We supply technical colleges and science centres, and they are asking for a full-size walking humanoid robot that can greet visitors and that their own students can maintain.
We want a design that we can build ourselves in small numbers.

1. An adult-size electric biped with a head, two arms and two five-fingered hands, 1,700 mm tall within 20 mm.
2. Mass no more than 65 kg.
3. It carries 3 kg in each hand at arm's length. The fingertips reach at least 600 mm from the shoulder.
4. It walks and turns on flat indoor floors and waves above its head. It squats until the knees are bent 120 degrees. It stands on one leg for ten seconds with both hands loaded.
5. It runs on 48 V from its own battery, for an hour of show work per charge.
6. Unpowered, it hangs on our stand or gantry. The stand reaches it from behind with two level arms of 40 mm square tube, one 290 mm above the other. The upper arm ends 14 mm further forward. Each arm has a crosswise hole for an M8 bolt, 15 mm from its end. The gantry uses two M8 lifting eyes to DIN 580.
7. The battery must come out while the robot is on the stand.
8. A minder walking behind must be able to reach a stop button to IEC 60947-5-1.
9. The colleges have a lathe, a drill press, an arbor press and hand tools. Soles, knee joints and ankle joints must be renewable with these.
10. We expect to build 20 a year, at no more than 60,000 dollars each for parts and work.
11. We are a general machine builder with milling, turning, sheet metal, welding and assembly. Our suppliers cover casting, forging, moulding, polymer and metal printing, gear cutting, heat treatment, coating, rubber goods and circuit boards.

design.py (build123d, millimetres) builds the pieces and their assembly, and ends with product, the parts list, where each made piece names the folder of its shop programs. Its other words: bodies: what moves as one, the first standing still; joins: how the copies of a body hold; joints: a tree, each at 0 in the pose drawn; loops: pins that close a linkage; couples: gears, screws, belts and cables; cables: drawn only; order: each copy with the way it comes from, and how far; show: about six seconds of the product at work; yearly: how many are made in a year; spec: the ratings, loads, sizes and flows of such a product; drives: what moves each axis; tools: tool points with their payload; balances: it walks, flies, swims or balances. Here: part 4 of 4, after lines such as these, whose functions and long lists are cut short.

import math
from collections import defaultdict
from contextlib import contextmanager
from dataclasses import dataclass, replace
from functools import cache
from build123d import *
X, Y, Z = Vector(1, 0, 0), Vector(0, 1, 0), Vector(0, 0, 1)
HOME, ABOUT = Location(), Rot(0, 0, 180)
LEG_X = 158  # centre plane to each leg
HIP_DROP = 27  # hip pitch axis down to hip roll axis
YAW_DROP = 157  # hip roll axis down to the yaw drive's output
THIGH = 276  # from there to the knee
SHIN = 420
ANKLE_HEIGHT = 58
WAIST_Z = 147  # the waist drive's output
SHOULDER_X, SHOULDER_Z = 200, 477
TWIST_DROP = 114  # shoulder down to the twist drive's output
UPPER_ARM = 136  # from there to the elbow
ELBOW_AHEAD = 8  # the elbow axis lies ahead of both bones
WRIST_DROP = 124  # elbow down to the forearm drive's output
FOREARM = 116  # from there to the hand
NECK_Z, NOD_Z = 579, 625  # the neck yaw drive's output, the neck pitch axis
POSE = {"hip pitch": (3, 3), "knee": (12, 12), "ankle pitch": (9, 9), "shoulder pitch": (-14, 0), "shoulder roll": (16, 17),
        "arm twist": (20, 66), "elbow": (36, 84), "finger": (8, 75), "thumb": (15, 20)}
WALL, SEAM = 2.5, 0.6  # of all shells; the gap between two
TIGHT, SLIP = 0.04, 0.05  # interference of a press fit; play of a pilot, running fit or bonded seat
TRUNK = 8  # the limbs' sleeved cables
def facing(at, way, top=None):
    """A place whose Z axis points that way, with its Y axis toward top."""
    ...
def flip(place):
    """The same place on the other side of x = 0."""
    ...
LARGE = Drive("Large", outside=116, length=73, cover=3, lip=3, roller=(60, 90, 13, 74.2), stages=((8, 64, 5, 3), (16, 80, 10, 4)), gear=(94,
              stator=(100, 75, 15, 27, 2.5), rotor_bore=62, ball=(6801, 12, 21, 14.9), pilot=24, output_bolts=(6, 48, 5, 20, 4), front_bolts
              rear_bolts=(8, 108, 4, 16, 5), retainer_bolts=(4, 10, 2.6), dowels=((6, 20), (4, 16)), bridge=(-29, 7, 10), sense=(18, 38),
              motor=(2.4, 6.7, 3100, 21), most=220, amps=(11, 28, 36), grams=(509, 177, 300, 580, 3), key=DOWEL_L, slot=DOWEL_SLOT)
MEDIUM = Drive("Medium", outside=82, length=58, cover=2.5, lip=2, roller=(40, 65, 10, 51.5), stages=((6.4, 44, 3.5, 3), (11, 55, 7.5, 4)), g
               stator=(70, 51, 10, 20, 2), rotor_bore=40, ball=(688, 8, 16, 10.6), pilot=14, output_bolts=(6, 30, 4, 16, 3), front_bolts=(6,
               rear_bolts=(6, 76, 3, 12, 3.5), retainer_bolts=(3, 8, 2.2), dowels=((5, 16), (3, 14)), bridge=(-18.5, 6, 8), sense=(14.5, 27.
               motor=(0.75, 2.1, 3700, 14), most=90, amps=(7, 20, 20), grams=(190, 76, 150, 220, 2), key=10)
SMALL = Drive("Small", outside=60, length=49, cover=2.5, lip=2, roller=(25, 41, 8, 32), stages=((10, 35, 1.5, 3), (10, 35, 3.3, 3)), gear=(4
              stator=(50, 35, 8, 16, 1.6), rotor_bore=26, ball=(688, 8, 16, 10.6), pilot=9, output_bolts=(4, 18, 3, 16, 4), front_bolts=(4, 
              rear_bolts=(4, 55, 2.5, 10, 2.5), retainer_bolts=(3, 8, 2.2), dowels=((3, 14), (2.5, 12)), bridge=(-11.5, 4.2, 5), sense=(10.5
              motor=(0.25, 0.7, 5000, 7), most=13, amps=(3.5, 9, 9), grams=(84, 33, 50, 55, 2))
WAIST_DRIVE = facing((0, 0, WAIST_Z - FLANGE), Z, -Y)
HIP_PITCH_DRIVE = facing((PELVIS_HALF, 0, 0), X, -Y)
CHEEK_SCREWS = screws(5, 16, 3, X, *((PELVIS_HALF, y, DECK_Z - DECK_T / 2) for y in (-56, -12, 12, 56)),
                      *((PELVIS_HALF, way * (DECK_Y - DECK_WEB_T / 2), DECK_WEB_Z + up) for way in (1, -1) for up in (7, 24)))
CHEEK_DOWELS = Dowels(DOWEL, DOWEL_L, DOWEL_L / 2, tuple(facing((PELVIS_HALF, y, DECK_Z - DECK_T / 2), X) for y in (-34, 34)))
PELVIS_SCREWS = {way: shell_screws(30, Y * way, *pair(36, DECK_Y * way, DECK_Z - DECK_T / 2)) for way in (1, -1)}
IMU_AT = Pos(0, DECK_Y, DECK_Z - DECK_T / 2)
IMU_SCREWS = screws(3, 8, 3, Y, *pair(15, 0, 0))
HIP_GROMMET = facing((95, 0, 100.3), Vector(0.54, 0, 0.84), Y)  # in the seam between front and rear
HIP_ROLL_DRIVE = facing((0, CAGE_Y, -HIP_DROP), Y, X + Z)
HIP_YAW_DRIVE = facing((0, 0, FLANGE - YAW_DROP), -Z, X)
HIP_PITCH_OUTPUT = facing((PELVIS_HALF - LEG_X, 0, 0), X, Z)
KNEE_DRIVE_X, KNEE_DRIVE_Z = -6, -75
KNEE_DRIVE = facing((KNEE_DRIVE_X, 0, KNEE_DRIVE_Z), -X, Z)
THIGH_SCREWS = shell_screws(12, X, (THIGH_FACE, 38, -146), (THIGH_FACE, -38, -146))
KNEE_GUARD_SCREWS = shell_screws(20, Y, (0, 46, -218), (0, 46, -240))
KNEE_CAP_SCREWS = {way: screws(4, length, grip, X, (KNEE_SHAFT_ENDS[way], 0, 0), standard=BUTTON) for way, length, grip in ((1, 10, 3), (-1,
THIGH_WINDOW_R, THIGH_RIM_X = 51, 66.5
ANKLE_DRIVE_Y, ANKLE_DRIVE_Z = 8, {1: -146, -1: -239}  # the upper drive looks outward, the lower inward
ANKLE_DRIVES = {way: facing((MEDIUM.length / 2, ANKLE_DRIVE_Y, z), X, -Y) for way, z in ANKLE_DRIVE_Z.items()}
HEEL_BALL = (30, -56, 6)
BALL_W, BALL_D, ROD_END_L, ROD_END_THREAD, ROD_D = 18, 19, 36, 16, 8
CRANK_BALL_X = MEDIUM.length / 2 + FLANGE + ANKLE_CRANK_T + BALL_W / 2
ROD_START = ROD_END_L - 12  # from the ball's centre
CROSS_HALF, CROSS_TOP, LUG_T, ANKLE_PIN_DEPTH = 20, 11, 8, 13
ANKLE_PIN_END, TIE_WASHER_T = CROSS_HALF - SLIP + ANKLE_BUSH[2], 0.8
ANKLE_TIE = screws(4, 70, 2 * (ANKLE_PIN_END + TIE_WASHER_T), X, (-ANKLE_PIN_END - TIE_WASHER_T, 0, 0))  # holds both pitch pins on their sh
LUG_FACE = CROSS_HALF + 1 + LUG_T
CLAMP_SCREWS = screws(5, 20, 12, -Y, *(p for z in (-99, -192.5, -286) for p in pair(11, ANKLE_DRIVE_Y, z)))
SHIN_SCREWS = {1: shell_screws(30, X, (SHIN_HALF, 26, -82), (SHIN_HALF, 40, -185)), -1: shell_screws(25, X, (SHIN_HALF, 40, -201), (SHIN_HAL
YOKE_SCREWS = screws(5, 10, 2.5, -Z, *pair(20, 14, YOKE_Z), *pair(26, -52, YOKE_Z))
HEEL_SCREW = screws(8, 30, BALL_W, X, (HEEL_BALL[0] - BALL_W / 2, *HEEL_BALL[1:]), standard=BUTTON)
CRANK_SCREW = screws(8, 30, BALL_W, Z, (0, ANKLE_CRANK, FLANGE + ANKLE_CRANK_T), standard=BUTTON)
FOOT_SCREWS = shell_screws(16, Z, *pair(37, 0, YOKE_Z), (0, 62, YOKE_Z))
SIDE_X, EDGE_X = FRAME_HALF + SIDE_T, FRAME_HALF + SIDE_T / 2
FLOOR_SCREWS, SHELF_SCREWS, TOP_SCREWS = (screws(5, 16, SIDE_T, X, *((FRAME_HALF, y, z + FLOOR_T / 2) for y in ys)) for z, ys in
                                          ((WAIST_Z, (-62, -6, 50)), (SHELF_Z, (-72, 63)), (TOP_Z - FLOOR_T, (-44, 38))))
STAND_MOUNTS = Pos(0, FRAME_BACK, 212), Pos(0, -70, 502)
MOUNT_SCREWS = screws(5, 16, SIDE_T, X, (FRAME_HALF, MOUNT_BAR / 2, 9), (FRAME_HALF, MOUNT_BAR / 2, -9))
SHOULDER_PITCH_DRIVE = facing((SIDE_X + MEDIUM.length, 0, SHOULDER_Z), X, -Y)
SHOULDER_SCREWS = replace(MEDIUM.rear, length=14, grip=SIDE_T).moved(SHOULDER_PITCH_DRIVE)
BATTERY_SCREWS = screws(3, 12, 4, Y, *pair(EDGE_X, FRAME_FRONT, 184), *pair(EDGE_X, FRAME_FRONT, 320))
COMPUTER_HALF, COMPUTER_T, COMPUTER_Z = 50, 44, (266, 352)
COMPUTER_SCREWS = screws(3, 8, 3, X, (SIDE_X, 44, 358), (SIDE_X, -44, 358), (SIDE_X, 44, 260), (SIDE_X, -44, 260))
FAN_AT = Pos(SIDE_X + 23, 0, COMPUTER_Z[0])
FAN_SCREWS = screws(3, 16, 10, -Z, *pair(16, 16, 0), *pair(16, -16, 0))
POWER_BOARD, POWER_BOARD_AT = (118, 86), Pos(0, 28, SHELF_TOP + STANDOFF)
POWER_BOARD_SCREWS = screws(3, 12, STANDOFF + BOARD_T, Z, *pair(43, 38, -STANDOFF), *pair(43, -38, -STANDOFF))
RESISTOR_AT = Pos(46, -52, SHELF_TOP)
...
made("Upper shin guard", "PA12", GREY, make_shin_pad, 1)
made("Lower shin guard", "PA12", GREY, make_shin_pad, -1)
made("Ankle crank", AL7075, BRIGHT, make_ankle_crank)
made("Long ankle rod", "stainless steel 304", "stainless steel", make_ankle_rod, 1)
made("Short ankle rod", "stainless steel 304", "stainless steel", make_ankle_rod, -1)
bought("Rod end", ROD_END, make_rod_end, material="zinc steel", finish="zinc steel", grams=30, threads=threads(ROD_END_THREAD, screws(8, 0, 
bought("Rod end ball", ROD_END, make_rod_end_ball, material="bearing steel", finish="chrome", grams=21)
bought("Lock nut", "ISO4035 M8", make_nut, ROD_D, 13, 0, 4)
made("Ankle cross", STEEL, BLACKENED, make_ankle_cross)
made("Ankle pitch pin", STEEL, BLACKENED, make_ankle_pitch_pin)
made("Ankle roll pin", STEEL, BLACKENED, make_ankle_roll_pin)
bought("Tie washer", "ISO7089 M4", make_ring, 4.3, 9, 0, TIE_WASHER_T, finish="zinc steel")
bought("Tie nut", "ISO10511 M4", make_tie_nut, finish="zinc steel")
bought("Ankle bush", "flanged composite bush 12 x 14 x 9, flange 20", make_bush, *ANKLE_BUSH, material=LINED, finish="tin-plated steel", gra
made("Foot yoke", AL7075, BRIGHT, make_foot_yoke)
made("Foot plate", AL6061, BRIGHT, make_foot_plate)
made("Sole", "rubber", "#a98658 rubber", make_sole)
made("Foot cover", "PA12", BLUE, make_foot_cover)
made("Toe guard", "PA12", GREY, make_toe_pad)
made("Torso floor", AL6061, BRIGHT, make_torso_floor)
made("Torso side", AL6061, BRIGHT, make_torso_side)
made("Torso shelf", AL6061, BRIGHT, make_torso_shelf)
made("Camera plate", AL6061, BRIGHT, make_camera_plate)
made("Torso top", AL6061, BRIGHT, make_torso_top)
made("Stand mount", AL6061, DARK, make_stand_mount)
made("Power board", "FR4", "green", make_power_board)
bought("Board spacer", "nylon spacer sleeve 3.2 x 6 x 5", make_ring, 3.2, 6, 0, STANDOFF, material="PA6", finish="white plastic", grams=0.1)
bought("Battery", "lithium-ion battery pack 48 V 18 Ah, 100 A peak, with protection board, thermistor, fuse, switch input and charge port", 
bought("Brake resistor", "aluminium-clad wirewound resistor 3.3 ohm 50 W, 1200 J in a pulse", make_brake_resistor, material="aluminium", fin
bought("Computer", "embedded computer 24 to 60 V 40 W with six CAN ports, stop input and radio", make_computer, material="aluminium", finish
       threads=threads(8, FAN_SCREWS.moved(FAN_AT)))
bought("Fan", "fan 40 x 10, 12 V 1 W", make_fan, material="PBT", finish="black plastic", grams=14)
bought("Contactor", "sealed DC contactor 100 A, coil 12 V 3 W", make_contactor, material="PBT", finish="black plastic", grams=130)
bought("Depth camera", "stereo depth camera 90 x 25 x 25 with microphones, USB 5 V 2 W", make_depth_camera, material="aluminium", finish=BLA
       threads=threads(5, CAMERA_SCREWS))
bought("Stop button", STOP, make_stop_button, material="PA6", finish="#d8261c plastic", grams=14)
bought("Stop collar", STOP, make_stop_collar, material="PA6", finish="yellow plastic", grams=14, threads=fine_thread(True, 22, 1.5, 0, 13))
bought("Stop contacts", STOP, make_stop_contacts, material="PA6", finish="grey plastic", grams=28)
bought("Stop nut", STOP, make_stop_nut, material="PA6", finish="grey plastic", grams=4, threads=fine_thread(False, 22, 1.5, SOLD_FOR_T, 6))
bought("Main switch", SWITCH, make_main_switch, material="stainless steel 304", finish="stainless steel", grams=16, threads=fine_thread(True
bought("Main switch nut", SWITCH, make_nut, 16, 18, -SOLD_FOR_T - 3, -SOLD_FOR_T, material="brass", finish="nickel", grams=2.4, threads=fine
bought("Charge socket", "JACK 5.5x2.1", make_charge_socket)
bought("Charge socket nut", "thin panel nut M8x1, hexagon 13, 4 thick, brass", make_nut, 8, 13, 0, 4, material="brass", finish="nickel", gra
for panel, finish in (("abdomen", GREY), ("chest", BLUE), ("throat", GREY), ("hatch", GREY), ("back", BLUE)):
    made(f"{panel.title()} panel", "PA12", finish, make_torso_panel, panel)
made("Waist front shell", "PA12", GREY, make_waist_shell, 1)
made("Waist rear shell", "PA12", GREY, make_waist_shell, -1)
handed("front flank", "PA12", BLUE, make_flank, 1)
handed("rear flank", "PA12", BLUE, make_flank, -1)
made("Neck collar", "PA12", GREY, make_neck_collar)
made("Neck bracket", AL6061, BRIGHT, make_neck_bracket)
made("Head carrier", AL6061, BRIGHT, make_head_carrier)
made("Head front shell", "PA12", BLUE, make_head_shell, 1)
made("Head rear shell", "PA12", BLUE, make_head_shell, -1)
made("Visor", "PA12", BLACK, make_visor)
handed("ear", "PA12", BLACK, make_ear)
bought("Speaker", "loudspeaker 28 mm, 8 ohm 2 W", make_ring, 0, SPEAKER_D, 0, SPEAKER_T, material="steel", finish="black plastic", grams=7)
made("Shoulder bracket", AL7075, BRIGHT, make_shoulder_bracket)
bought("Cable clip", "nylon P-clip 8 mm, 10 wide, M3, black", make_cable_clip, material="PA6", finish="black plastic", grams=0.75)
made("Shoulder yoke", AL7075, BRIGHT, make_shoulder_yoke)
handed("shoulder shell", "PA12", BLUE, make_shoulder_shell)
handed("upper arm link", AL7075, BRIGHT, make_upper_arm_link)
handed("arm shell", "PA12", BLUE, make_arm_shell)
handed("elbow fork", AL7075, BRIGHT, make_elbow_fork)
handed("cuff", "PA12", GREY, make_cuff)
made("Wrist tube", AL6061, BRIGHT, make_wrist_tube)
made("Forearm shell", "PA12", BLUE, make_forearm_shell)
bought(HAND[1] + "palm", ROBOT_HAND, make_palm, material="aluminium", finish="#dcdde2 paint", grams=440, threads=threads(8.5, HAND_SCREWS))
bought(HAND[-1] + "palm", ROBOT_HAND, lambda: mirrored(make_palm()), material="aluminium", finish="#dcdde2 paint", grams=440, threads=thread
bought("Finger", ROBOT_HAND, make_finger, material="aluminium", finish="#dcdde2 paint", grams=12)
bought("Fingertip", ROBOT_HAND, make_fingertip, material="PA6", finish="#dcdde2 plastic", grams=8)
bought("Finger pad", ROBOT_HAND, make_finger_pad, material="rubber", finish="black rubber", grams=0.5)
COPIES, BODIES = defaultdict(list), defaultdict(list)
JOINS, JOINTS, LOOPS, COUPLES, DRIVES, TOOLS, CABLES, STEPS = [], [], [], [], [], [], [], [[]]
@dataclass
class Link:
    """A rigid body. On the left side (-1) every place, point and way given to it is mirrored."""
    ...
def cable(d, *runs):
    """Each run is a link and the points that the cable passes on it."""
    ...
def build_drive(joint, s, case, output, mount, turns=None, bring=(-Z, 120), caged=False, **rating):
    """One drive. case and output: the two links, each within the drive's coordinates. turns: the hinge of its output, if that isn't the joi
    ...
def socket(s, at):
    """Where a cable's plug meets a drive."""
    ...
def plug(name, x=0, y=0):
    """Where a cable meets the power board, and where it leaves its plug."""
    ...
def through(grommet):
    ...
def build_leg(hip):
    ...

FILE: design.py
def build_ankle(shin, frame):
    name, tilt = shin.label, POSE["ankle pitch"][shin.side < 0]
    cross = shin.hinge(name("ankle pitch"), name("ankle cross"), (0, 0, -SHIN), X)
    foot = cross.hinge(name("ankle roll"), name("foot"), (0, 0, 0), Y)
    cranks, housings = {}, []
    for way, level, joint, other in ((1, "upper", "ankle pitch", "ankle roll"), (-1, "lower", "ankle roll", "ankle pitch")):
        crank = shin.hinge(name(level + " crank"), name(level + " crank"), (0, ANKLE_DRIVE_Y, ANKLE_DRIVE_Z[way]), X, tilt).on(way)
        case = shin.on(way).within(ANKLE_DRIVES[way])
        output = crank.within(facing((MEDIUM.length / 2, 0, 0), X, Vector(0, *HEEL_BALL[1:])))
        housings.append(build_drive(name(joint), MEDIUM, case, output, None, turns=crank.name, bring=(Y, 120), **{"with": name(other)}))
        cranks[way] = crank, output, name(level + " rod")
    clamp = shin.put("Shin clamp", -Y)
    shin.screw(CLAMP_SCREWS)
    JOINS.extend([housing, holder, "clamp"] for housing in housings for holder in (clamp, frame))
    for way in (1, -1):
        shin.on(way).put("Ankle bush", -X, facing((CROSS_HALF + 1, 0, -SHIN), -X), travel=12, press=frame)
    with foot.group(name("foot"), -Z):
        yoke = foot.put("Foot yoke")
        for way in (1, -1):
            foot.put("Ankle bush", -Y * way, facing((0, way * (CROSS_HALF + 1), 0), -Y * way), travel=12, press=yoke)
        block = cross.put("Ankle cross", Z)
        cross.put("Ankle roll pin", Y, facing((0, LUG_FACE, 0), Y, Z))
        plate = foot.put("Foot plate", -Z)
        foot.screw(YOKE_SCREWS)
        foot.put("Sole", -Z, Pos(0, 0, -ANKLE_HEIGHT), glue=plate)
        cover = foot.put("Foot cover", Z)
        foot.screw(FOOT_SCREWS)
        foot.put("Toe guard", Z, glue=cover)
    for way in (1, -1):
        cross.on(way).put("Ankle pitch pin", X, facing(X * (CROSS_HALF - SLIP), X), press=block)
        cross.on(way).put("Tie washer", X, facing(X * ANKLE_PIN_END, X), travel=20)
    cross.screw(ANKLE_TIE, travel=80)
    cross.put("Tie nut", -X, facing(ANKLE_TIE.places[0].position, -X), travel=20)
    for way, (crank, output, body) in cranks.items():
        output.put("Ankle crank", Z)
        output.screw(MEDIUM.output)
        heel, top = foot.on(way), (CRANK_BALL_X, *HEEL_BALL[1:])
        upper, lower = Vector(crank.point(top)), Vector(heel.point(HEEL_BALL))
        rod = Link(body, facing(upper, upper - lower, (upper - lower).cross(X)))
        JOINTS.append({"name": body, "type": "ball", "on": crank.name, "moves": body, "at": list(upper), "axis": rod.way(Z), "range": {"tilt": [-25, 25], "lean": [-60, 60], "turn": [-10, 10]}})
        LOOPS.append({"between": [body, foot.name], "type": "ball", "at": list(lower)})
        with crank.group(body, X):
            rod.put("Long ankle rod" if way > 0 else "Short ankle rod", at=Pos(0, 0, -ROD_START))
            for end, holder, at in ((rod, crank, top), (rod.within(Pos(0, 0, -rod_centres(way)) * Rot(180, 0, 0)), heel, HEEL_BALL)):
                end.put("Lock nut", Z, Pos(0, 0, -ROD_END_L - 4))
                end.step([end.add("Rod end"), holder.add("Rod end ball", Pos(at))], Z)
        output.screw(CRANK_SCREW)
        heel.screw(HEEL_SCREW)


def cover_leg(thigh, shin):
    for way, level in ((1, "Upper"), (-1, "Lower")):
        cover = shin.put(f"{level} shin cover", Y)
        shin.screw(SHIN_SCREWS[way], SHIN_SCREWS[way].opposite)
        shin.put(f"{level} shin guard", Y, glue=cover)
    thigh.put("Knee guard", Y)
    thigh.screw(KNEE_GUARD_SCREWS)
    for way, which in ((1, "outer"), (-1, "inner")):
        face = thigh.on(way)
        shell = face.put(f"{which} thigh shell", X)
        face.screw(THIGH_SCREWS)
        face.put(f"{which.title()} knee cap", X, Pos(0, 0, -THIGH), left=ABOUT)
        face.screw(KNEE_CAP_SCREWS[way].moved(Pos(0, 0, -THIGH)))
    face.put("Thigh window", X, facing((THIGH_RIM_X - 2, 0, KNEE_DRIVE_Z), X), glue=shell)

def build_torso(torso, neck, shoulders):
    torso.put("Torso floor", Z)
    torso.screw(LARGE.output.moved(WAIST_DRIVE))
    for side, shoulder in shoulders.items():
        wall = torso.on(side)
        with wall.group(wall.label("torso side"), X):
            wall.put("Torso side", left=Pos(-2 * EDGE_X, 0, 0))
            build_drive(wall.label("shoulder pitch"), MEDIUM, wall.within(SHOULDER_PITCH_DRIVE), shoulder.within(SHOULDER_PITCH_OUTPUT),
                        SHOULDER_SCREWS.moved(SHOULDER_PITCH_DRIVE.inverse()), bring=(Z, 120))
            with wall.group(wall.label("computer"), X):
                wall.put("Computer", left=ABOUT)
                wall.put("Fan", -Z, FAN_AT)
                wall.screw(FAN_SCREWS.moved(FAN_AT))
            wall.screw(COMPUTER_SCREWS)
        wall.screw(FLOOR_SCREWS)
    with torso.group("shelf", Y, 220):
        torso.put("Torso shelf")
        torso.put("Contactor", Z, CONTACTOR_AT)
        torso.screw(CONTACTOR_SCREWS.moved(CONTACTOR_AT))
        torso.put("Brake resistor", Z, RESISTOR_AT)
        torso.screw(RESISTOR_SCREWS.moved(RESISTOR_AT))
        torso.step([torso.add("Board spacer", POWER_BOARD_AT * at) for at in POWER_BOARD_SCREWS.places], Z)
        torso.put("Power board", Z, POWER_BOARD_AT)
        torso.screw(POWER_BOARD_SCREWS.moved(POWER_BOARD_AT))
    torso.screw(SHELF_SCREWS, SHELF_SCREWS.opposite)
    with torso.group("chest camera", Y):
        torso.put("Camera plate")
        torso.put("Depth camera", Y, CHEST_CAMERA)
        torso.screw(CAMERA_SCREWS.moved(CHEST_CAMERA))
    torso.screw(CAMERA_PLATE_SCREWS)
    with torso.group("torso top", Z):
        torso.put("Torso top")
        build_drive("neck yaw", SMALL, torso.within(NECK_YAW_DRIVE), neck.within(NECK_YAW_DRIVE), SMALL.rear, bring=(Z, 120))
    torso.screw(TOP_SCREWS, TOP_SCREWS.opposite)
    for at in STAND_MOUNTS:
        torso.put("Stand mount", -Y, at)
        torso.screw(MOUNT_SCREWS.moved(at), MOUNT_SCREWS.moved(at).opposite)


def cover_torso(torso):
    for side in (1, -1):
        for way, which in ((1, "front"), (-1, "rear")):
            torso.on(side).put(f"{which} flank", X)
            torso.on(side).screw(FLANK_SCREWS[way])
        torso.on(side).put("Cable grommet", Z, SHOULDER_GROMMET, travel=20)
    torso.put("Battery", Y, travel=220)
    torso.screw(BATTERY_SCREWS)
    for way, which in ((1, "front"), (-1, "rear")):
        torso.put(f"Waist {which} shell", Y * way)
        torso.screw(WAIST_SCREWS[way])
    switch_nut, socket_nut = Pos(0, 0, SOLD_FOR_T - FITTING_T), facing((0, 0, -FITTING_T), -Z)
    with torso.group("back panel", -Y):
        torso.put("Back panel")
        stop = torso.within(STOP_BUTTON)
        stop.step([stop.add("Stop collar"), stop.add("Stop button")], Z)
        stop.put("Stop nut", -Z, switch_nut, travel=45)
        stop.put("Stop contacts", -Z, travel=45)
    with torso.group("hatch panel", -Y):
        torso.put("Hatch panel")
        for fitting, at, nut in (("Main switch", MAIN_SWITCH, switch_nut), ("Charge socket", CHARGE_SOCKET, socket_nut)):
            torso.put(fitting, -Y, at)
            torso.put(fitting + " nut", Y, at * nut)
    for panel, pattern in PANEL_SCREWS.items():
        if panel not in ("back", "hatch"):
            torso.put(f"{panel.title()} panel", Y * PANELS[panel][0])
        torso.screw(pattern)
    torso.put("Neck collar", Z)
    torso.screw(COLLAR_SCREWS)


def build_head(neck):
    head = neck.hinge("neck pitch", "head", (0, 0, NOD_Z), X).within(Pos(0, 0, -NOD_Z))
    neck.put("Neck bracket", Z)
    neck.screw(SMALL.output.moved(NECK_YAW_DRIVE))
    build_drive("neck pitch", SMALL, neck.within(NECK_PITCH_DRIVE), head.within(NECK_PITCH_DRIVE), SMALL.rear, bring=(X, 120, Z * 3.2))
    head.put("Head carrier", X)
    head.screw(SMALL.output.moved(NECK_PITCH_DRIVE))
    head.put("Depth camera", Y, HEAD_CAMERA)
    head.screw(CAMERA_SCREWS.moved(HEAD_CAMERA))
    with head.group("face", Y, 200):
        shell = head.put("Head front shell")
        for side in (1, -1):
            head.on(side).put("Speaker", -X, facing((EAR_X - WALL, *EAR[0][:2]), -X), travel=20, glue=shell)
            head.on(side).put("ear", X, glue=shell)
        head.put("Visor", Y + Z, glue=shell)
    head.screw(FACE_SCREW, FACE_SCREW.opposite)
    head.put("Head rear shell", -Y)
    head.screw(SKULL_SCREWS)
    return head


def build_arm(shoulder):
    name = shoulder.label
    yoke = shoulder.hinge(name("shoulder roll"), name("shoulder yoke"), (0, 0, 0), -Y)
    arm = yoke.hinge(name("arm twist"), name("upper arm"), (0, 0, -TWIST_DROP), -Z)
    elbow = arm.hinge(name("elbow"), name("elbow fork"), (0, ELBOW_AHEAD, -UPPER_ARM), X)
    forearm = elbow.hinge(name("forearm twist"), name("forearm"), (0, -ELBOW_AHEAD, -WRIST_DROP), -Z)
    shoulder.put("Shoulder bracket", X, left=Rot(0, 180, 0))
    shoulder.screw(MEDIUM.output.moved(SHOULDER_PITCH_OUTPUT))
    build_drive(name("shoulder roll"), MEDIUM, shoulder.within(SHOULDER_ROLL_DRIVE), yoke.within(SHOULDER_ROLL_OUTPUT), MEDIUM.front)
    shoulder.put("Cable clip", Z, CABLE_CLIP, travel=10)
    shoulder.screw(CLIP_SCREW)
    with yoke.group(name("arm"), Y):
        yoke.put("Shoulder yoke")
        build_drive(name("arm twist"), MEDIUM, yoke.within(TWIST_DRIVE), arm.within(TWIST_OUTPUT), TWIST_SCREWS, bring=(Z, 120))
        arm.put("upper arm link", -Z)
        arm.screw(MEDIUM.output.moved(TWIST_OUTPUT))
        build_drive(name("elbow"), MEDIUM, arm.within(ELBOW_DRIVE), elbow.within(ELBOW_OUTPUT), MEDIUM.rear, bring=(Z, 120))
        for way in (1, -1):
            arm.on(way).put("arm shell", X)
            arm.on(way).screw(ARM_SHELL_SCREWS)
        with elbow.group(elbow.name, X):
            elbow.put("elbow fork")
            build_drive(name("forearm twist"), SMALL, elbow.within(WRIST_DRIVE), forearm.within(WRIST_OUTPUT), WRIST_SCREWS, bring=(Z, 120))
        elbow.screw(MEDIUM.output.moved(ELBOW_OUTPUT))
        forearm.put("Wrist tube", -Z)
        forearm.screw(SMALL.output.moved(WRIST_OUTPUT), travel=2 * FOREARM)
        for way in (1, -1):
            elbow.on(way).put("cuff", X)
            elbow.on(way).screw(CUFF_SCREWS)
        forearm.put("Forearm shell", -Z, travel=140)
        forearm.screw(*(replace(FOREARM_SCREWS, places=(at,)) for at in FOREARM_SCREWS.places))
        hand = forearm.within(Pos(0, 0, -FOREARM))
        parts = [hand.add("palm")]
        for joint, at in zip(("finger 1", "finger 2", "finger 3", "finger 4", "thumb"), (*KNUCKLES, THUMB)):
            finger = hand.within(at).hinge(name(joint), name(joint), (0, 0, 0), X)
            parts += [finger.add(piece) for piece in ("Fingertip", "Finger pad", "Finger")]
            DRIVES.append({"joint": name(joint), "by": [parts[0], parts[-1]], "rated": 0.9, "peak": 1.3, "speed": 200})
        hand.step(parts, -Z)
        hand.screw(*(replace(HAND_SCREWS, places=(at,)) for at in HAND_SCREWS.places))
    yoke.screw(MEDIUM.output.moved(SHOULDER_ROLL_OUTPUT))
    for shell in (yoke, yoke.within(ABOUT).on(-1)):
        shell.put("shoulder shell", Y)
        shell.screw(SHOULDER_SHELL_SCREWS, SHOULDER_SIDE_SCREW)
    TOOLS.append({"on": parts[0], "at": hand.point((-25, 0, -90)), "payload_kg": 3})
    return yoke, arm, elbow, forearm


thigh_lean, shin_lean = math.radians(POSE["hip pitch"][0]), math.radians(POSE["ankle pitch"][0])
pelvis = Link("pelvis", Pos(0, 0, ANKLE_HEIGHT + SHIN * math.cos(shin_lean) + (HIP_DROP + YAW_DROP + THIGH) * math.cos(thigh_lean)))
torso = pelvis.hinge("waist", "torso", (0, 0, WAIST_Z), Z).within(Pos(0, 0, -WAIST_Z))
neck = torso.hinge("neck yaw", "neck", (0, 0, NECK_Z), Z).within(Pos(0, 0, -NECK_Z))
hips, shoulders, legs, arms = {}, {}, {}, {}
deck = pelvis.put("Pelvis deck")
build_drive("waist", LARGE, pelvis.within(WAIST_DRIVE), torso.within(WAIST_DRIVE), LARGE.rear, bring=(Z, 120))
pelvis.put("Inertial sensor", Y, IMU_AT)
pelvis.screw(IMU_SCREWS.moved(IMU_AT))
for side in (1, -1):
    cheek, name = pelvis.on(side), pelvis.on(side).label
    hips[side] = cheek.hinge(name("hip pitch"), name("hip"), (LEG_X, 0, 0), X)
    shoulders[side] = torso.on(side).hinge(name("shoulder pitch"), name("shoulder"), (SHOULDER_X, 0, SHOULDER_Z), X)
    cheek.dowel(CHEEK_DOWELS, deck)
    with cheek.group(name("pelvis cheek"), X):
        cheek.put("Pelvis cheek", left=ABOUT)
        build_drive(name("hip pitch"), LARGE, cheek.within(HIP_PITCH_DRIVE), hips[side].within(HIP_PITCH_OUTPUT), LARGE.front)
    cheek.screw(CHEEK_SCREWS)
build_torso(torso, neck, shoulders)
for side in (1, -1):
    legs[side] = build_leg(hips[side])
for way, which in ((1, "front"), (-1, "rear")):
    with pelvis.group(f"pelvis {which}", Y * way):
        belt = pelvis.put(f"Pelvis {which} belt")
        pelvis.put(f"Pelvis {which} shell", -Z, glue=belt)
    pelvis.screw(PELVIS_SCREWS[way])
    for side in (1, -1) if way > 0 else ():
        pelvis.on(side).put("Cable grommet", -Y, HIP_GROMMET, travel=20)
cover_torso(torso)
head = build_head(neck)
for side in (1, -1):
    arms[side] = build_arm(shoulders[side])


# ---- Cables
# Battery: 13 cells in series, 18 Ah, 100 A peak, on 16 mm2 leads and 120 A plugs; the computers share these 100 A out among the drives.
# The main switch works its protection board's output; the charge socket (54.6 V, 4 A) feeds its charge port.
# 48 V logic rail, fused 5 A: battery, power board, both computers. The computers feed fans, cameras and speakers.
# 48 V drive rail: battery, contactor, power board. It is precharged through 10 ohm, and a chopper with the brake resistor holds it under 58 V. Its branches:
#   each thigh      hip and knee, 44 A at rated power   fuse 50 A   XT120   6 mm2
#   each shin       both ankle drives, 14 A             fuse 20 A   XT30    2.5 mm2
#   each shoulder   pitch, roll and twist, 21 A         fuse 25 A   XT60    2 mm2
#   each elbow      elbow, forearm and hand, 11 A       fuse 12 A   XT30    1 mm2
#   waist           11 A, and the inertial sensor       fuse 15 A   XT30    1.5 mm2
#   neck            7 A                                 fuse 10 A   XT30    1 mm2
# A branch's two PTFE cores keep their size from its fuse to its last plug. A limb's two branches share one sleeve and one CAN pair, which enters it at the power board.
# The large drives have a 20 A fuse on their own boards too, for their 30 A sockets. The fuses are slow, and pass twice their rating for a second.
# 12 V rail, 3 A: the power board's converter on the logic rail; it feeds the contactor's coil and the precharge through one contact of the stop button.
# The other contact goes to a computer's stop input, which sets every drive to brake, and won't start again if the rail stayed up (a welded contactor).
# Each drive's own board runs its motor and reads its two encoders, and stays off until a computer enables it.
# There are no holding brakes: on a low battery it crouches under power; after the stop button the drives live on their own braking current, and let it sink.
# Where two cables meet at a socket their cores run on unbroken, and a splice in the plug's boot taps them, so a plug carries one drive's current only.
# A branch's last plug holds its 120 ohm; plugs and ties aren't drawn

for side in (1, -1):
    chest, basin, hip, shoulder, (fork, thigh, shin), (yoke, arm, elbow, forearm) = torso.on(side), pelvis.on(side), hips[side], shoulders[side], legs[side], arms[side]
    hip_pitch, hip_roll, hip_yaw, knee = (socket(LARGE, at) for at in (HIP_PITCH_DRIVE, HIP_ROLL_DRIVE, HIP_YAW_DRIVE, KNEE_DRIVE))
    upper, lower = socket(MEDIUM, ANKLE_DRIVES[1]), socket(MEDIUM, flip(ANKLE_DRIVES[-1]))
    pitch, roll, twist, bend = (socket(MEDIUM, at) for at in (SHOULDER_PITCH_DRIVE, SHOULDER_ROLL_DRIVE, TWIST_DRIVE, ELBOW_DRIVE))
    wrist = socket(SMALL, WRIST_DRIVE)
    cable(TRUNK, (chest, *plug("thigh"), (58, -4, 407), (74, -30, 398), (80, -68, 360), (79, -73, 262), (80, -56, 226), (84, -14, 208), (84, 20, 184), (77, 17, 150)),  # slack for the waist
          (basin, (66, 4, 118), (66, -6, 96), (63, -32, 86), (54, -60, 82), (50, -74, 58), (32, -73, 15), hip_pitch))
    cable(TRUNK, (basin, hip_pitch, (42, -77, 10), (63, -76, 56), (72, -61, 81), (78, -26, 80), *through(HIP_GROMMET), (120, -7, 139), (155, -20, 146)), (hip, (35, -30, 112), (50, -31, 54), hip_roll))  # this loop follows the thigh up to level
    cable(TRUNK, (hip, hip_roll, (74, -25, 14), (91, -14, -26)), (fork, (86, -4, -56), hip_yaw))  # this one stays clear of the cage bars with the leg drawn in
    cable(TRUNK, (fork, hip_yaw, (86, -2, -92), (106, -6, -116), (106, -8, -146)), (thigh, (86, -3, -10), knee))  # this loop follows the yaw
    cable(6, (thigh, knee, (48, 5, -13), (45.5, 24, -17.5), (45.5, 44, -31), (45.5, 58, -53), (45.5, 62, -78), (46, 48, -116), (46, 20, -148), (38, 6, -176), (28, 0, -210), (28, -17, -272)),
          (shin, (28, -10, -38), (26, -6, -64), (2, -8, -78), (-22, -18, -92), (-26, -40, -124), upper))
    cable(6, (shin, upper, (-23, -44, -158), (2, -36, -186), (22, -39, -212), lower))
    cable(TRUNK, (chest, *plug("shoulder"), (59, 28, 408), (76, 4, 411), (77, -20, 425), (76, -44, 452), pitch))
    cable(6, (chest, *plug("shin"), (52, 15, 414), (58, -4, 407)))  # into the leg's sleeve
    cable(4, (chest, *plug("elbow"), (52, 47, 412), (59, 28, 408)))  # into the arm's
    cable(TRUNK, (chest, pitch, (80, -42, 496), (91, -32, 513), *through(SHOULDER_GROMMET), (97, -37, 571), (112, -49, 589), (136, -42, 594), (145, -12, 579), (143, 22, 558)),
          (shoulder, (-57.5, 37, 60), (-57.5, 31, 38), *((CABLE_CLIP * Pos(x, CLIP_REACH, TRUNK / 2 + CLIP_T)).position for x in (CLIP_W / 2, -CLIP_W / 2)),
           (-49, -17, 32), roll))  # from grommet to clip this loop is 230 long; the arm needs 220 at its rearmost and 176 overhead
    cable(5, (shoulder, roll, (-22, -37, 38), (-14, -47, 23)), (yoke, (0, -47, 0), (20, -46, -32), (23, -46.5, -54), twist))
    cable(4, (yoke, twist, (4, -45, -72), (-17, -42, -87), (-18, -41, -107), (0, -41, -1.5 - TWIST_DROP), (24, -31, -1.5 - TWIST_DROP)),
          (arm, (32, 20, -1.5), (8, 33, -1.5), (-3, 34, -20), (12, 28, -44), (20, 20, -70), (4, 12, -82), (-14, 9, -78), bend))
    cable(4, (arm, bend, (-32, 8, -95), (-32.5, 8, -114), (-38, 8, -132)), (elbow, (-45, -6, -16), (-44, -26, -50), (-30, -37, -71), wrist))
    cable(4, (elbow, wrist, (22, -34, -90)), (forearm, (34, 0, 16), (29, 5, -12), (25, 8, -38), (17, 20, -50), (5, 25, -48), (0, 16, -50), (0, 2, -72), (0, 0, HAND_SPIGOT - FOREARM)))
    cable(4, (chest, *plug("computer"), (32, 46, 408), (46, 28, 400), (66, 26, 390), (86, 24, 376), (92, 24, COMPUTER_Z[1])))
    cable(2, (chest, (78, 10, COMPUTER_Z[1]), (74, 10, 380), (60, 12, 398), plug("thigh")[1]))  # CAN, to the leg's sleeve
    cable(2, (chest, (78, 18, COMPUTER_Z[1]), (74, 20, 380), (60, 37, 398), plug("shoulder")[1]))  # to the arm's
    cable(2, (chest, (78, -4, COMPUTER_Z[1]), (74, -2, 380), (56, 0, 394), (40, 12, 404), (32, 50, 402), plug("neck")[1]))  # and to the neck's, or on the left the waist's
    cable(2, (chest, (92, 42, COMPUTER_Z[0]), (92, 34, 257), (92, 20, 260)))  # fan
    for x in (8, 10):  # the speaker's two leads
        cable(1.5, (chest, (83 + x, -30, COMPUTER_Z[1]), (75 + x, -48, 386), (51 + x, -52, 404), (17 + x, -48, 470), (x, -41, 520), (x, -35, 548)),
              (neck.on(side), (x, -32, 580), (x, -32, 600)), (head.on(side), (x, -38, 630), (x, -20, 657), (x + 5, -10, 674), (40, 25 - x, 690), (EAR_X - WALL - SPEAKER_T, 31 - x, EAR[0][1])))
neck_yaw, waist = socket(SMALL, NECK_YAW_DRIVE), socket(LARGE, WAIST_DRIVE)
cable(7, (torso, (5, -82, 320), (5, -102, 340), (-2, -94, 384), (-26, -54, 412), (-17, -16, 414), *reversed(plug("battery", 7))))  # plus
cable(7, (torso, (-5, -82, 320), (-5, -102, 340), (-12, -94, 382), (-34, -54, 402), (-29, -18, 410), *reversed(plug("battery", -7))))  # minus
for way in (1, -1):
    cable(7, (torso, (9 * way, -33, 419), (8 + 9 * way, -12, 416), *reversed(plug("contactor", 7 * way))))  # to the contactor and back
cable(3, (torso, (RESISTOR_AT * Pos(0, 35, 8)).position, (46, -18, 392), (50, -14, 402), *reversed(plug("resistor", 0, -2.5))))
cable(3, (torso, (RESISTOR_AT * Pos(0, -35, 8)).position, (46, -88, 388), (43, -66, 398), (42, -14, 402), *reversed(plug("resistor", 0, 2.5))))
cable(3, (torso, (-18, -30, 380), (-34, -24, 388), (-45, -8, 401), *reversed(plug("coil"))))
cable(3, (torso, (STOP_BUTTON * Pos(-5, 0, -47)).position, (-14, -60, 442), (-46, -22, 418), *reversed(plug("stop"))))
cable(3, (torso, (STOP_BUTTON * Pos(5, 0, -47)).position, (16, -60, 432), (56, -58, 396), (78, -44, 380), (80, -36, COMPUTER_Z[1])))  # the stop button's second contact
cable(5, (torso, *plug("waist"), (-36, 40, 418), (-52, -14, 414), (-74, -38, 405), (-88, -68, 360), (-87, -73, 262), (-88, -58, 224), (-91, -16, 204), (-88, 10, 182), (-77, 8, 150)),
      (pelvis, (-65, -6, 118), (-61, -20, 102), (-42, -50, 94), (-16, -67, 86), waist))
cable(3, (torso, (MAIN_SWITCH * Pos(0, 0, -33)).position, (-24, -79, 298), (-20, -92, 274), (-6, -94, 262), (-5, -82, 262)))  # main switch
cable(4, (torso, (CHARGE_SOCKET * Pos(0, 0, -13)).position, (26, -90, 298), (22, -100, 274), (7, -98, 262), (5, -82, 262)))  # charge socket
cable(3, (torso, (104, 6, COMPUTER_Z[1]), (92, -4, 380), (62, -18, 392), (30, -14, 432), (-30, -8, 432), (-62, -18, 392), (-92, -4, 380), (-104, 6, COMPUTER_Z[1])))  # Ethernet
cable(4, (torso, *plug("neck"), (24, 30, 446), (4, -36, 495), (0, -40, 520), neck_yaw))
cable(4, (torso, neck_yaw, (-20, -29, 539), (-29, -17, 559)), (neck, (-21, -25, 580), (-12, -30, 601), socket(SMALL, NECK_PITCH_DRIVE)))
cable(3, (torso, (100, -20, COMPUTER_Z[1]), (90, -40, 390), (60, -44, 410), (22, -42, 470), (5, -44, 520), (3, -36, 548)), (neck, (2, -33, 580), (2, -33, 600)),
      (head, (0, -38, 630), (0, -19, 657), (0, 10, 674), (32, 48, 684), (HEAD_CAMERA * Pos(38, 0, 0)).position))  # head camera
cable(3, (torso, (100, 50, 340), (84, 68, 342), (64, 82, 345), (38, 96, 345)))  # chest camera
cable(4, (pelvis, waist, (-32, -54, 76), (-59, -20, 76), (-58, 26, 78), (-30, 58, 84), (-8, 68, 78)))  # inertial sensor


def copies(piece):
    return [SHAPES[piece]().moved(place) for place in COPIES[piece]]


if __name__ == "__main__":
    assembly = Compound(children=[
        *copies("Large drive housing"),  # Large drive housing
        *copies("Large bearing retainer"),  # Large bearing retainer
        *copies("Large drive cover"),  # Large drive cover
        *copies("Large output flange"),  # Large output flange
        *copies("Large bearing plate"),  # Large bearing plate
        *copies("Large rotor shaft"),  # Large rotor shaft
        *copies("Large driver board"),  # Large driver board
        *copies("Large stator"),  # Large stator
        *copies("Large rotor"),  # Large rotor
        *copies("Large output bearing outer ring"),  # Large output bearing outer ring
        *copies("Large output bearing inner ring"),  # Large output bearing inner ring
        *copies("Large ring gear"),  # Large ring gear
        *copies("Large planet carrier"),  # Large planet carrier
        *copies("Large sun gear"),  # Large sun gear
        *copies("Large gap pad"),  # Large gap pad
        *copies("Medium drive housing"),  # Medium drive housing
        *copies("Medium bearing retainer"),  # Medium bearing retainer

        *copies("Medium drive cover"),  # Medium drive cover
        *copies("Medium output flange"),  # Medium output flange
        *copies("Medium bearing plate"),  # Medium bearing plate
        *copies("Medium rotor shaft"),  # Medium rotor shaft
        *copies("Medium driver board"),  # Medium driver board
        *copies("Medium stator"),  # Medium stator
        *copies("Medium rotor"),  # Medium rotor
        *copies("Medium output bearing outer ring"),  # Medium output bearing outer ring
        *copies("Medium output bearing inner ring"),  # Medium output bearing inner ring
        *copies("Medium ring gear"),  # Medium ring gear
        *copies("Medium planet carrier"),  # Medium planet carrier
        *copies("Medium sun gear"),  # Medium sun gear
        *copies("Medium gap pad"),  # Medium gap pad
        *copies("Small drive housing"),  # Small drive housing
        *copies("Small bearing retainer"),  # Small bearing retainer
        *copies("Small drive cover"),  # Small drive cover
        *copies("Small output flange"),  # Small output flange
        *copies("Small bearing plate"),  # Small bearing plate
        *copies("Small rotor shaft"),  # Small rotor shaft
        *copies("Small driver board"),  # Small driver board
        *copies("Small stator"),  # Small stator
        *copies("Small rotor"),  # Small rotor
        *copies("Small output bearing outer ring"),  # Small output bearing outer ring
        *copies("Small output bearing inner ring"),  # Small output bearing inner ring
        *copies("Small ring gear"),  # Small ring gear
        *copies("Small planet carrier"),  # Small planet carrier
        *copies("Small sun gear"),  # Small sun gear
        *copies("Small gap pad"),  # Small gap pad
        *copies("Ankle drive housing"),  # Ankle drive housing
        *copies("Ankle bearing retainer"),  # Ankle bearing retainer
        *copies("Ankle drive cover"),  # Ankle drive cover
        *copies("Bearing 6801 outer ring"),  # Bearing 6801 outer ring
        *copies("Bearing 6801 inner ring"),  # Bearing 6801 inner ring
        *copies("Bearing 688 outer ring"),  # Bearing 688 outer ring
        *copies("Bearing 688 inner ring"),  # Bearing 688 inner ring
        *copies("Bearing 6804 outer ring"),  # Bearing 6804 outer ring
        *copies("Bearing 6804 inner ring"),  # Bearing 6804 inner ring
        *copies("Bearing spacer 12"),  # Bearing spacer 12
        *copies("Wave washer 21"),  # Wave washer 21
        *copies("Circlip 12"),  # Circlip 12
        *copies("Bearing spacer 8"),  # Bearing spacer 8
        *copies("Wave washer 16"),  # Wave washer 16
        *copies("Circlip 8"),  # Circlip 8
        *copies("Bearing 32004 outer ring"),  # Bearing 32004 outer ring
        *copies("Bearing 32004 inner ring"),  # Bearing 32004 inner ring
        *copies("Rotor encoder magnet"),  # Rotor encoder magnet
        *copies("Output encoder magnet"),  # Output encoder magnet
        *copies("Motor socket"),  # Motor socket
        *copies("Thermistor socket"),  # Thermistor socket
        *copies("Drive socket"),  # Drive socket
        *copies("Pelvis deck"),  # Pelvis deck
        *copies("Pelvis cheek"),  # Pelvis cheek
        *copies("Pelvis front belt"),  # Pelvis front belt
        *copies("Pelvis rear belt"),  # Pelvis rear belt
        *copies("Pelvis front shell"),  # Pelvis front shell
        *copies("Pelvis rear shell"),  # Pelvis rear shell
        *copies("Cable grommet"),  # Cable grommet
        *copies("Inertial sensor"),  # Inertial sensor
        *copies("Right-hand hip bracket"),  # Right-hand hip bracket
        *copies("Left-hand hip bracket"),  # Left-hand hip bracket
        *copies("Right-hand cage plate"),  # Right-hand cage plate
        *copies("Left-hand cage plate"),  # Left-hand cage plate
        *copies("Cage bar"),  # Cage bar
        *copies("Cage bar collar"),  # Cage bar collar
        *copies("Hip fork base"),  # Hip fork base
        *copies("Hip drive cheek"),  # Hip drive cheek
        *copies("Hip idler cheek"),  # Hip idler cheek
        *copies("Hip cover"),  # Hip cover
        *copies("Thigh crown"),  # Thigh crown
        *copies("Right-hand thigh plate"),  # Right-hand thigh plate
        *copies("Left-hand thigh plate"),  # Left-hand thigh plate
        *copies("Right-hand inner thigh plate"),  # Right-hand inner thigh plate
        *copies("Left-hand inner thigh plate"),  # Left-hand inner thigh plate
        *copies("Knee stop"),  # Knee stop
        *copies("Knee crank"),  # Knee crank
        *copies("Knee link"),  # Knee link
        *copies("Link pin"),  # Link pin
        *copies("Link plug"),  # Link plug
        *copies("Knee shaft"),  # Knee shaft
        *copies("Knee sleeve"),  # Knee sleeve
        *copies("Knee spacer"),  # Knee spacer
        *copies("Knee cone sleeve"),  # Knee cone sleeve
        *copies("Knee washer"),  # Knee washer
        *copies("Knee nut"),  # Knee nut
        *copies("Link bush"),  # Link bush
        *copies("Right-hand outer thigh shell"),  # Right-hand outer thigh shell
        *copies("Left-hand outer thigh shell"),  # Left-hand outer thigh shell
        *copies("Right-hand inner thigh shell"),  # Right-hand inner thigh shell
        *copies("Left-hand inner thigh shell"),  # Left-hand inner thigh shell
        *copies("Thigh window"),  # Thigh window
        *copies("Knee guard"),  # Knee guard
        *copies("Outer knee cap"),  # Outer knee cap
        *copies("Inner knee cap"),  # Inner knee cap
        *copies("Shin frame"),  # Shin frame
        *copies("Shin clamp"),  # Shin clamp
        *copies("Upper shin cover"),  # Upper shin cover
        *copies("Lower shin cover"),  # Lower shin cover
        *copies("Upper shin guard"),  # Upper shin guard
        *copies("Lower shin guard"),  # Lower shin guard
        *copies("Ankle crank"),  # Ankle crank
        *copies("Long ankle rod"),  # Long ankle rod
        *copies("Short ankle rod"),  # Short ankle rod
        *copies("Rod end"),  # Rod end
        *copies("Rod end ball"),  # Rod end ball
        *copies("Lock nut"),  # Lock nut
        *copies("Ankle cross"),  # Ankle cross
        *copies("Ankle pitch pin"),  # Ankle pitch pin
        *copies("Ankle roll pin"),  # Ankle roll pin
        *copies("Tie washer"),  # Tie washer
        *copies("Tie nut"),  # Tie nut
        *copies("Ankle bush"),  # Ankle bush
        *copies("Foot yoke"),  # Foot yoke
        *copies("Foot plate"),  # Foot plate
        *copies("Sole"),  # Sole
        *copies("Foot cover"),  # Foot cover
        *copies("Toe guard"),  # Toe guard
        *copies("Torso floor"),  # Torso floor
        *copies("Torso side"),  # Torso side
        *copies("Torso shelf"),  # Torso shelf
        *copies("Camera plate"),  # Camera plate
        *copies("Torso top"),  # Torso top
        *copies("Stand mount"),  # Stand mount
        *copies("Power board"),  # Power board
        *copies("Board spacer"),  # Board spacer
        *copies("Battery"),  # Battery
        *copies("Brake resistor"),  # Brake resistor
        *copies("Computer"),  # Computer
        *copies("Fan"),  # Fan
        *copies("Contactor"),  # Contactor
        *copies("Depth camera"),  # Depth camera
        *copies("Stop button"),  # Stop button
        *copies("Stop collar"),  # Stop collar
        *copies("Stop contacts"),  # Stop contacts
        *copies("Stop nut"),  # Stop nut
        *copies("Main switch"),  # Main switch
        *copies("Main switch nut"),  # Main switch nut
        *copies("Charge socket"),  # Charge socket
        *copies("Charge socket nut"),  # Charge socket nut
        *copies("Abdomen panel"),  # Abdomen panel
        *copies("Chest panel"),  # Chest panel
        *copies("Throat panel"),  # Throat panel
        *copies("Hatch panel"),  # Hatch panel
        *copies("Back panel"),  # Back panel
        *copies("Waist front shell"),  # Waist front shell
        *copies("Waist rear shell"),  # Waist rear shell
        *copies("Right-hand front flank"),  # Right-hand front flank
        *copies("Left-hand front flank"),  # Left-hand front flank
        *copies("Right-hand rear flank"),  # Right-hand rear flank
        *copies("Left-hand rear flank"),  # Left-hand rear flank
        *copies("Neck collar"),  # Neck collar
        *copies("Neck bracket"),  # Neck bracket
        *copies("Head carrier"),  # Head carrier
        *copies("Head front shell"),  # Head front shell
        *copies("Head rear shell"),  # Head rear shell
        *copies("Visor"),  # Visor
        *copies("Right-hand ear"),  # Right-hand ear
        *copies("Left-hand ear"),  # Left-hand ear
        *copies("Speaker"),  # Speaker
        *copies("Shoulder bracket"),  # Shoulder bracket
        *copies("Cable clip"),  # Cable clip
        *copies("Shoulder yoke"),  # Shoulder yoke
        *copies("Right-hand shoulder shell"),  # Right-hand shoulder shell
        *copies("Left-hand shoulder shell"),  # Left-hand shoulder shell
        *copies("Right-hand upper arm link"),  # Right-hand upper arm link
        *copies("Left-hand upper arm link"),  # Left-hand upper arm link
        *copies("Right-hand arm shell"),  # Right-hand arm shell
        *copies("Left-hand arm shell"),  # Left-hand arm shell
        *copies("Right-hand elbow fork"),  # Right-hand elbow fork
        *copies("Left-hand elbow fork"),  # Left-hand elbow fork
        *copies("Right-hand cuff"),  # Right-hand cuff
        *copies("Left-hand cuff"),  # Left-hand cuff
        *copies("Wrist tube"),  # Wrist tube
        *copies("Forearm shell"),  # Forearm shell
        *copies("Right-hand palm"),  # Right-hand palm
        *copies("Left-hand palm"),  # Left-hand palm
        *copies("Finger"),  # Finger
        *copies("Fingertip"),  # Fingertip
        *copies("Finger pad"),  # Finger pad
        *copies("Dowel 6x14"),  # Dowel 6x14
        *copies("Button screw M4x10"),  # Button screw M4x10
        *copies("Dowel 6x20"),  # Dowel 6x20
        *copies("Cap screw M2x5"),  # Cap screw M2x5
        *copies("Dowel 4x16"),  # Dowel 4x16
        *copies("Cap screw M4x16"),  # Cap screw M4x16
        *copies("Cap screw M3x8"),  # Cap screw M3x8
        *copies("Cap screw M5x16"),  # Cap screw M5x16
        *copies("Cap screw M5x20"),  # Cap screw M5x20
        *copies("Dowel 6x10"),  # Dowel 6x10
        *copies("Button screw M3x8"),  # Button screw M3x8
        *copies("Dowel 5x16"),  # Dowel 5x16
        *copies("Dowel 3x14"),  # Dowel 3x14
        *copies("Cap screw M3x14"),  # Cap screw M3x14
        *copies("Cap screw M3x16"),  # Cap screw M3x16
        *copies("Cap screw M4x10"),  # Cap screw M4x10
        *copies("Cap screw M3x12"),  # Cap screw M3x12
        *copies("Cap screw M3x10"),  # Cap screw M3x10
        *copies("Dowel 2.5x12"),  # Dowel 2.5x12
        *copies("Cap screw M2.5x10"),  # Cap screw M2.5x10
        *copies("Cap screw M5x25"),  # Cap screw M5x25
        *copies("Cap screw M4x12"),  # Cap screw M4x12
        *copies("Cap screw M5x12"),  # Cap screw M5x12
        *copies("Cap screw M5x10"),  # Cap screw M5x10
        *copies("Button screw M3x16"),  # Button screw M3x16
        *copies("Button screw M8x30"),  # Button screw M8x30
        *copies("Button screw M3x30"),  # Button screw M3x30
        *copies("Button screw M3x25"),  # Button screw M3x25
        *copies("Button screw M3x20"),  # Button screw M3x20
        *copies("Button screw M3x12"),  # Button screw M3x12
        *copies("Button screw M4x20"),  # Button screw M4x20
        *copies("Cap screw M4x14"),  # Cap screw M4x14
        *copies("Cap screw M2.5x16"),  # Cap screw M2.5x16
        *copies("Dowel 3x6"),  # Dowel 3x6
        *copies("Cap screw M4x70"),  # Cap screw M4x70
    ])

product = {
    "name": "Full-size bipedal humanoid robot",
    "yearly": 20,
    "pieces": PIECES,
    "bodies": BODIES,
    "joins": JOINS,
    "joints": JOINTS,
    "loops": LOOPS,
    "couples": COUPLES,
    "drives": DRIVES,  # each ankle axis lists one drive's rating, though both drives share pitch and roll
    "tools": TOOLS,
    "balances": True,
    "cables": CABLES,
    "order": STEPS[0],
    "show": [
        {"move": {"right hip pitch": 42, "right knee": 72, "right ankle pitch": -20, "right hip roll": 5, "left shoulder pitch": 22, "left arm twist": -60, "left elbow": -35}, "seconds": 0.9},
        {"move": {"right hip pitch": 0, "right knee": 0, "right ankle pitch": 0, "right hip roll": 0, "left shoulder pitch": 0}, "seconds": 0.7},
        {"move": {"left hip pitch": 42, "left knee": 72, "left ankle pitch": -15, "left ankle roll": 8, "left hip yaw": 15, "right shoulder pitch": 36, "left shoulder pitch": -18}, "seconds": 0.9},
        {"move": {"left hip pitch": 0, "left knee": 0, "left ankle pitch": 0, "left ankle roll": 0, "left hip yaw": 0, "left shoulder pitch": 0}, "seconds": 0.7},
        {"move": {"waist": -22, "neck yaw": -25, "neck pitch": 10, "right shoulder pitch": 100, "right shoulder roll": 25, "right elbow": 45, "right forearm twist": -70}, "seconds": 1},
        {"move": {"right arm twist": -40}, "seconds": 0.4},
        {"move": {"right arm twist": 15}, "seconds": 0.4},
        {"move": {"waist": 0, "neck yaw": 0, "neck pitch": -4, "right shoulder pitch": 40, "right shoulder roll": -4, "right arm twist": -20, "right elbow": 20, "right forearm twist": 0,
                  "right thumb": 8, **{f"right finger {k}": 45 for k in range(1, 5)}}, "seconds": 1.2}],
    "spec": {"grams": 65000, "size": [None, None, 1700], "volts": 48},
}
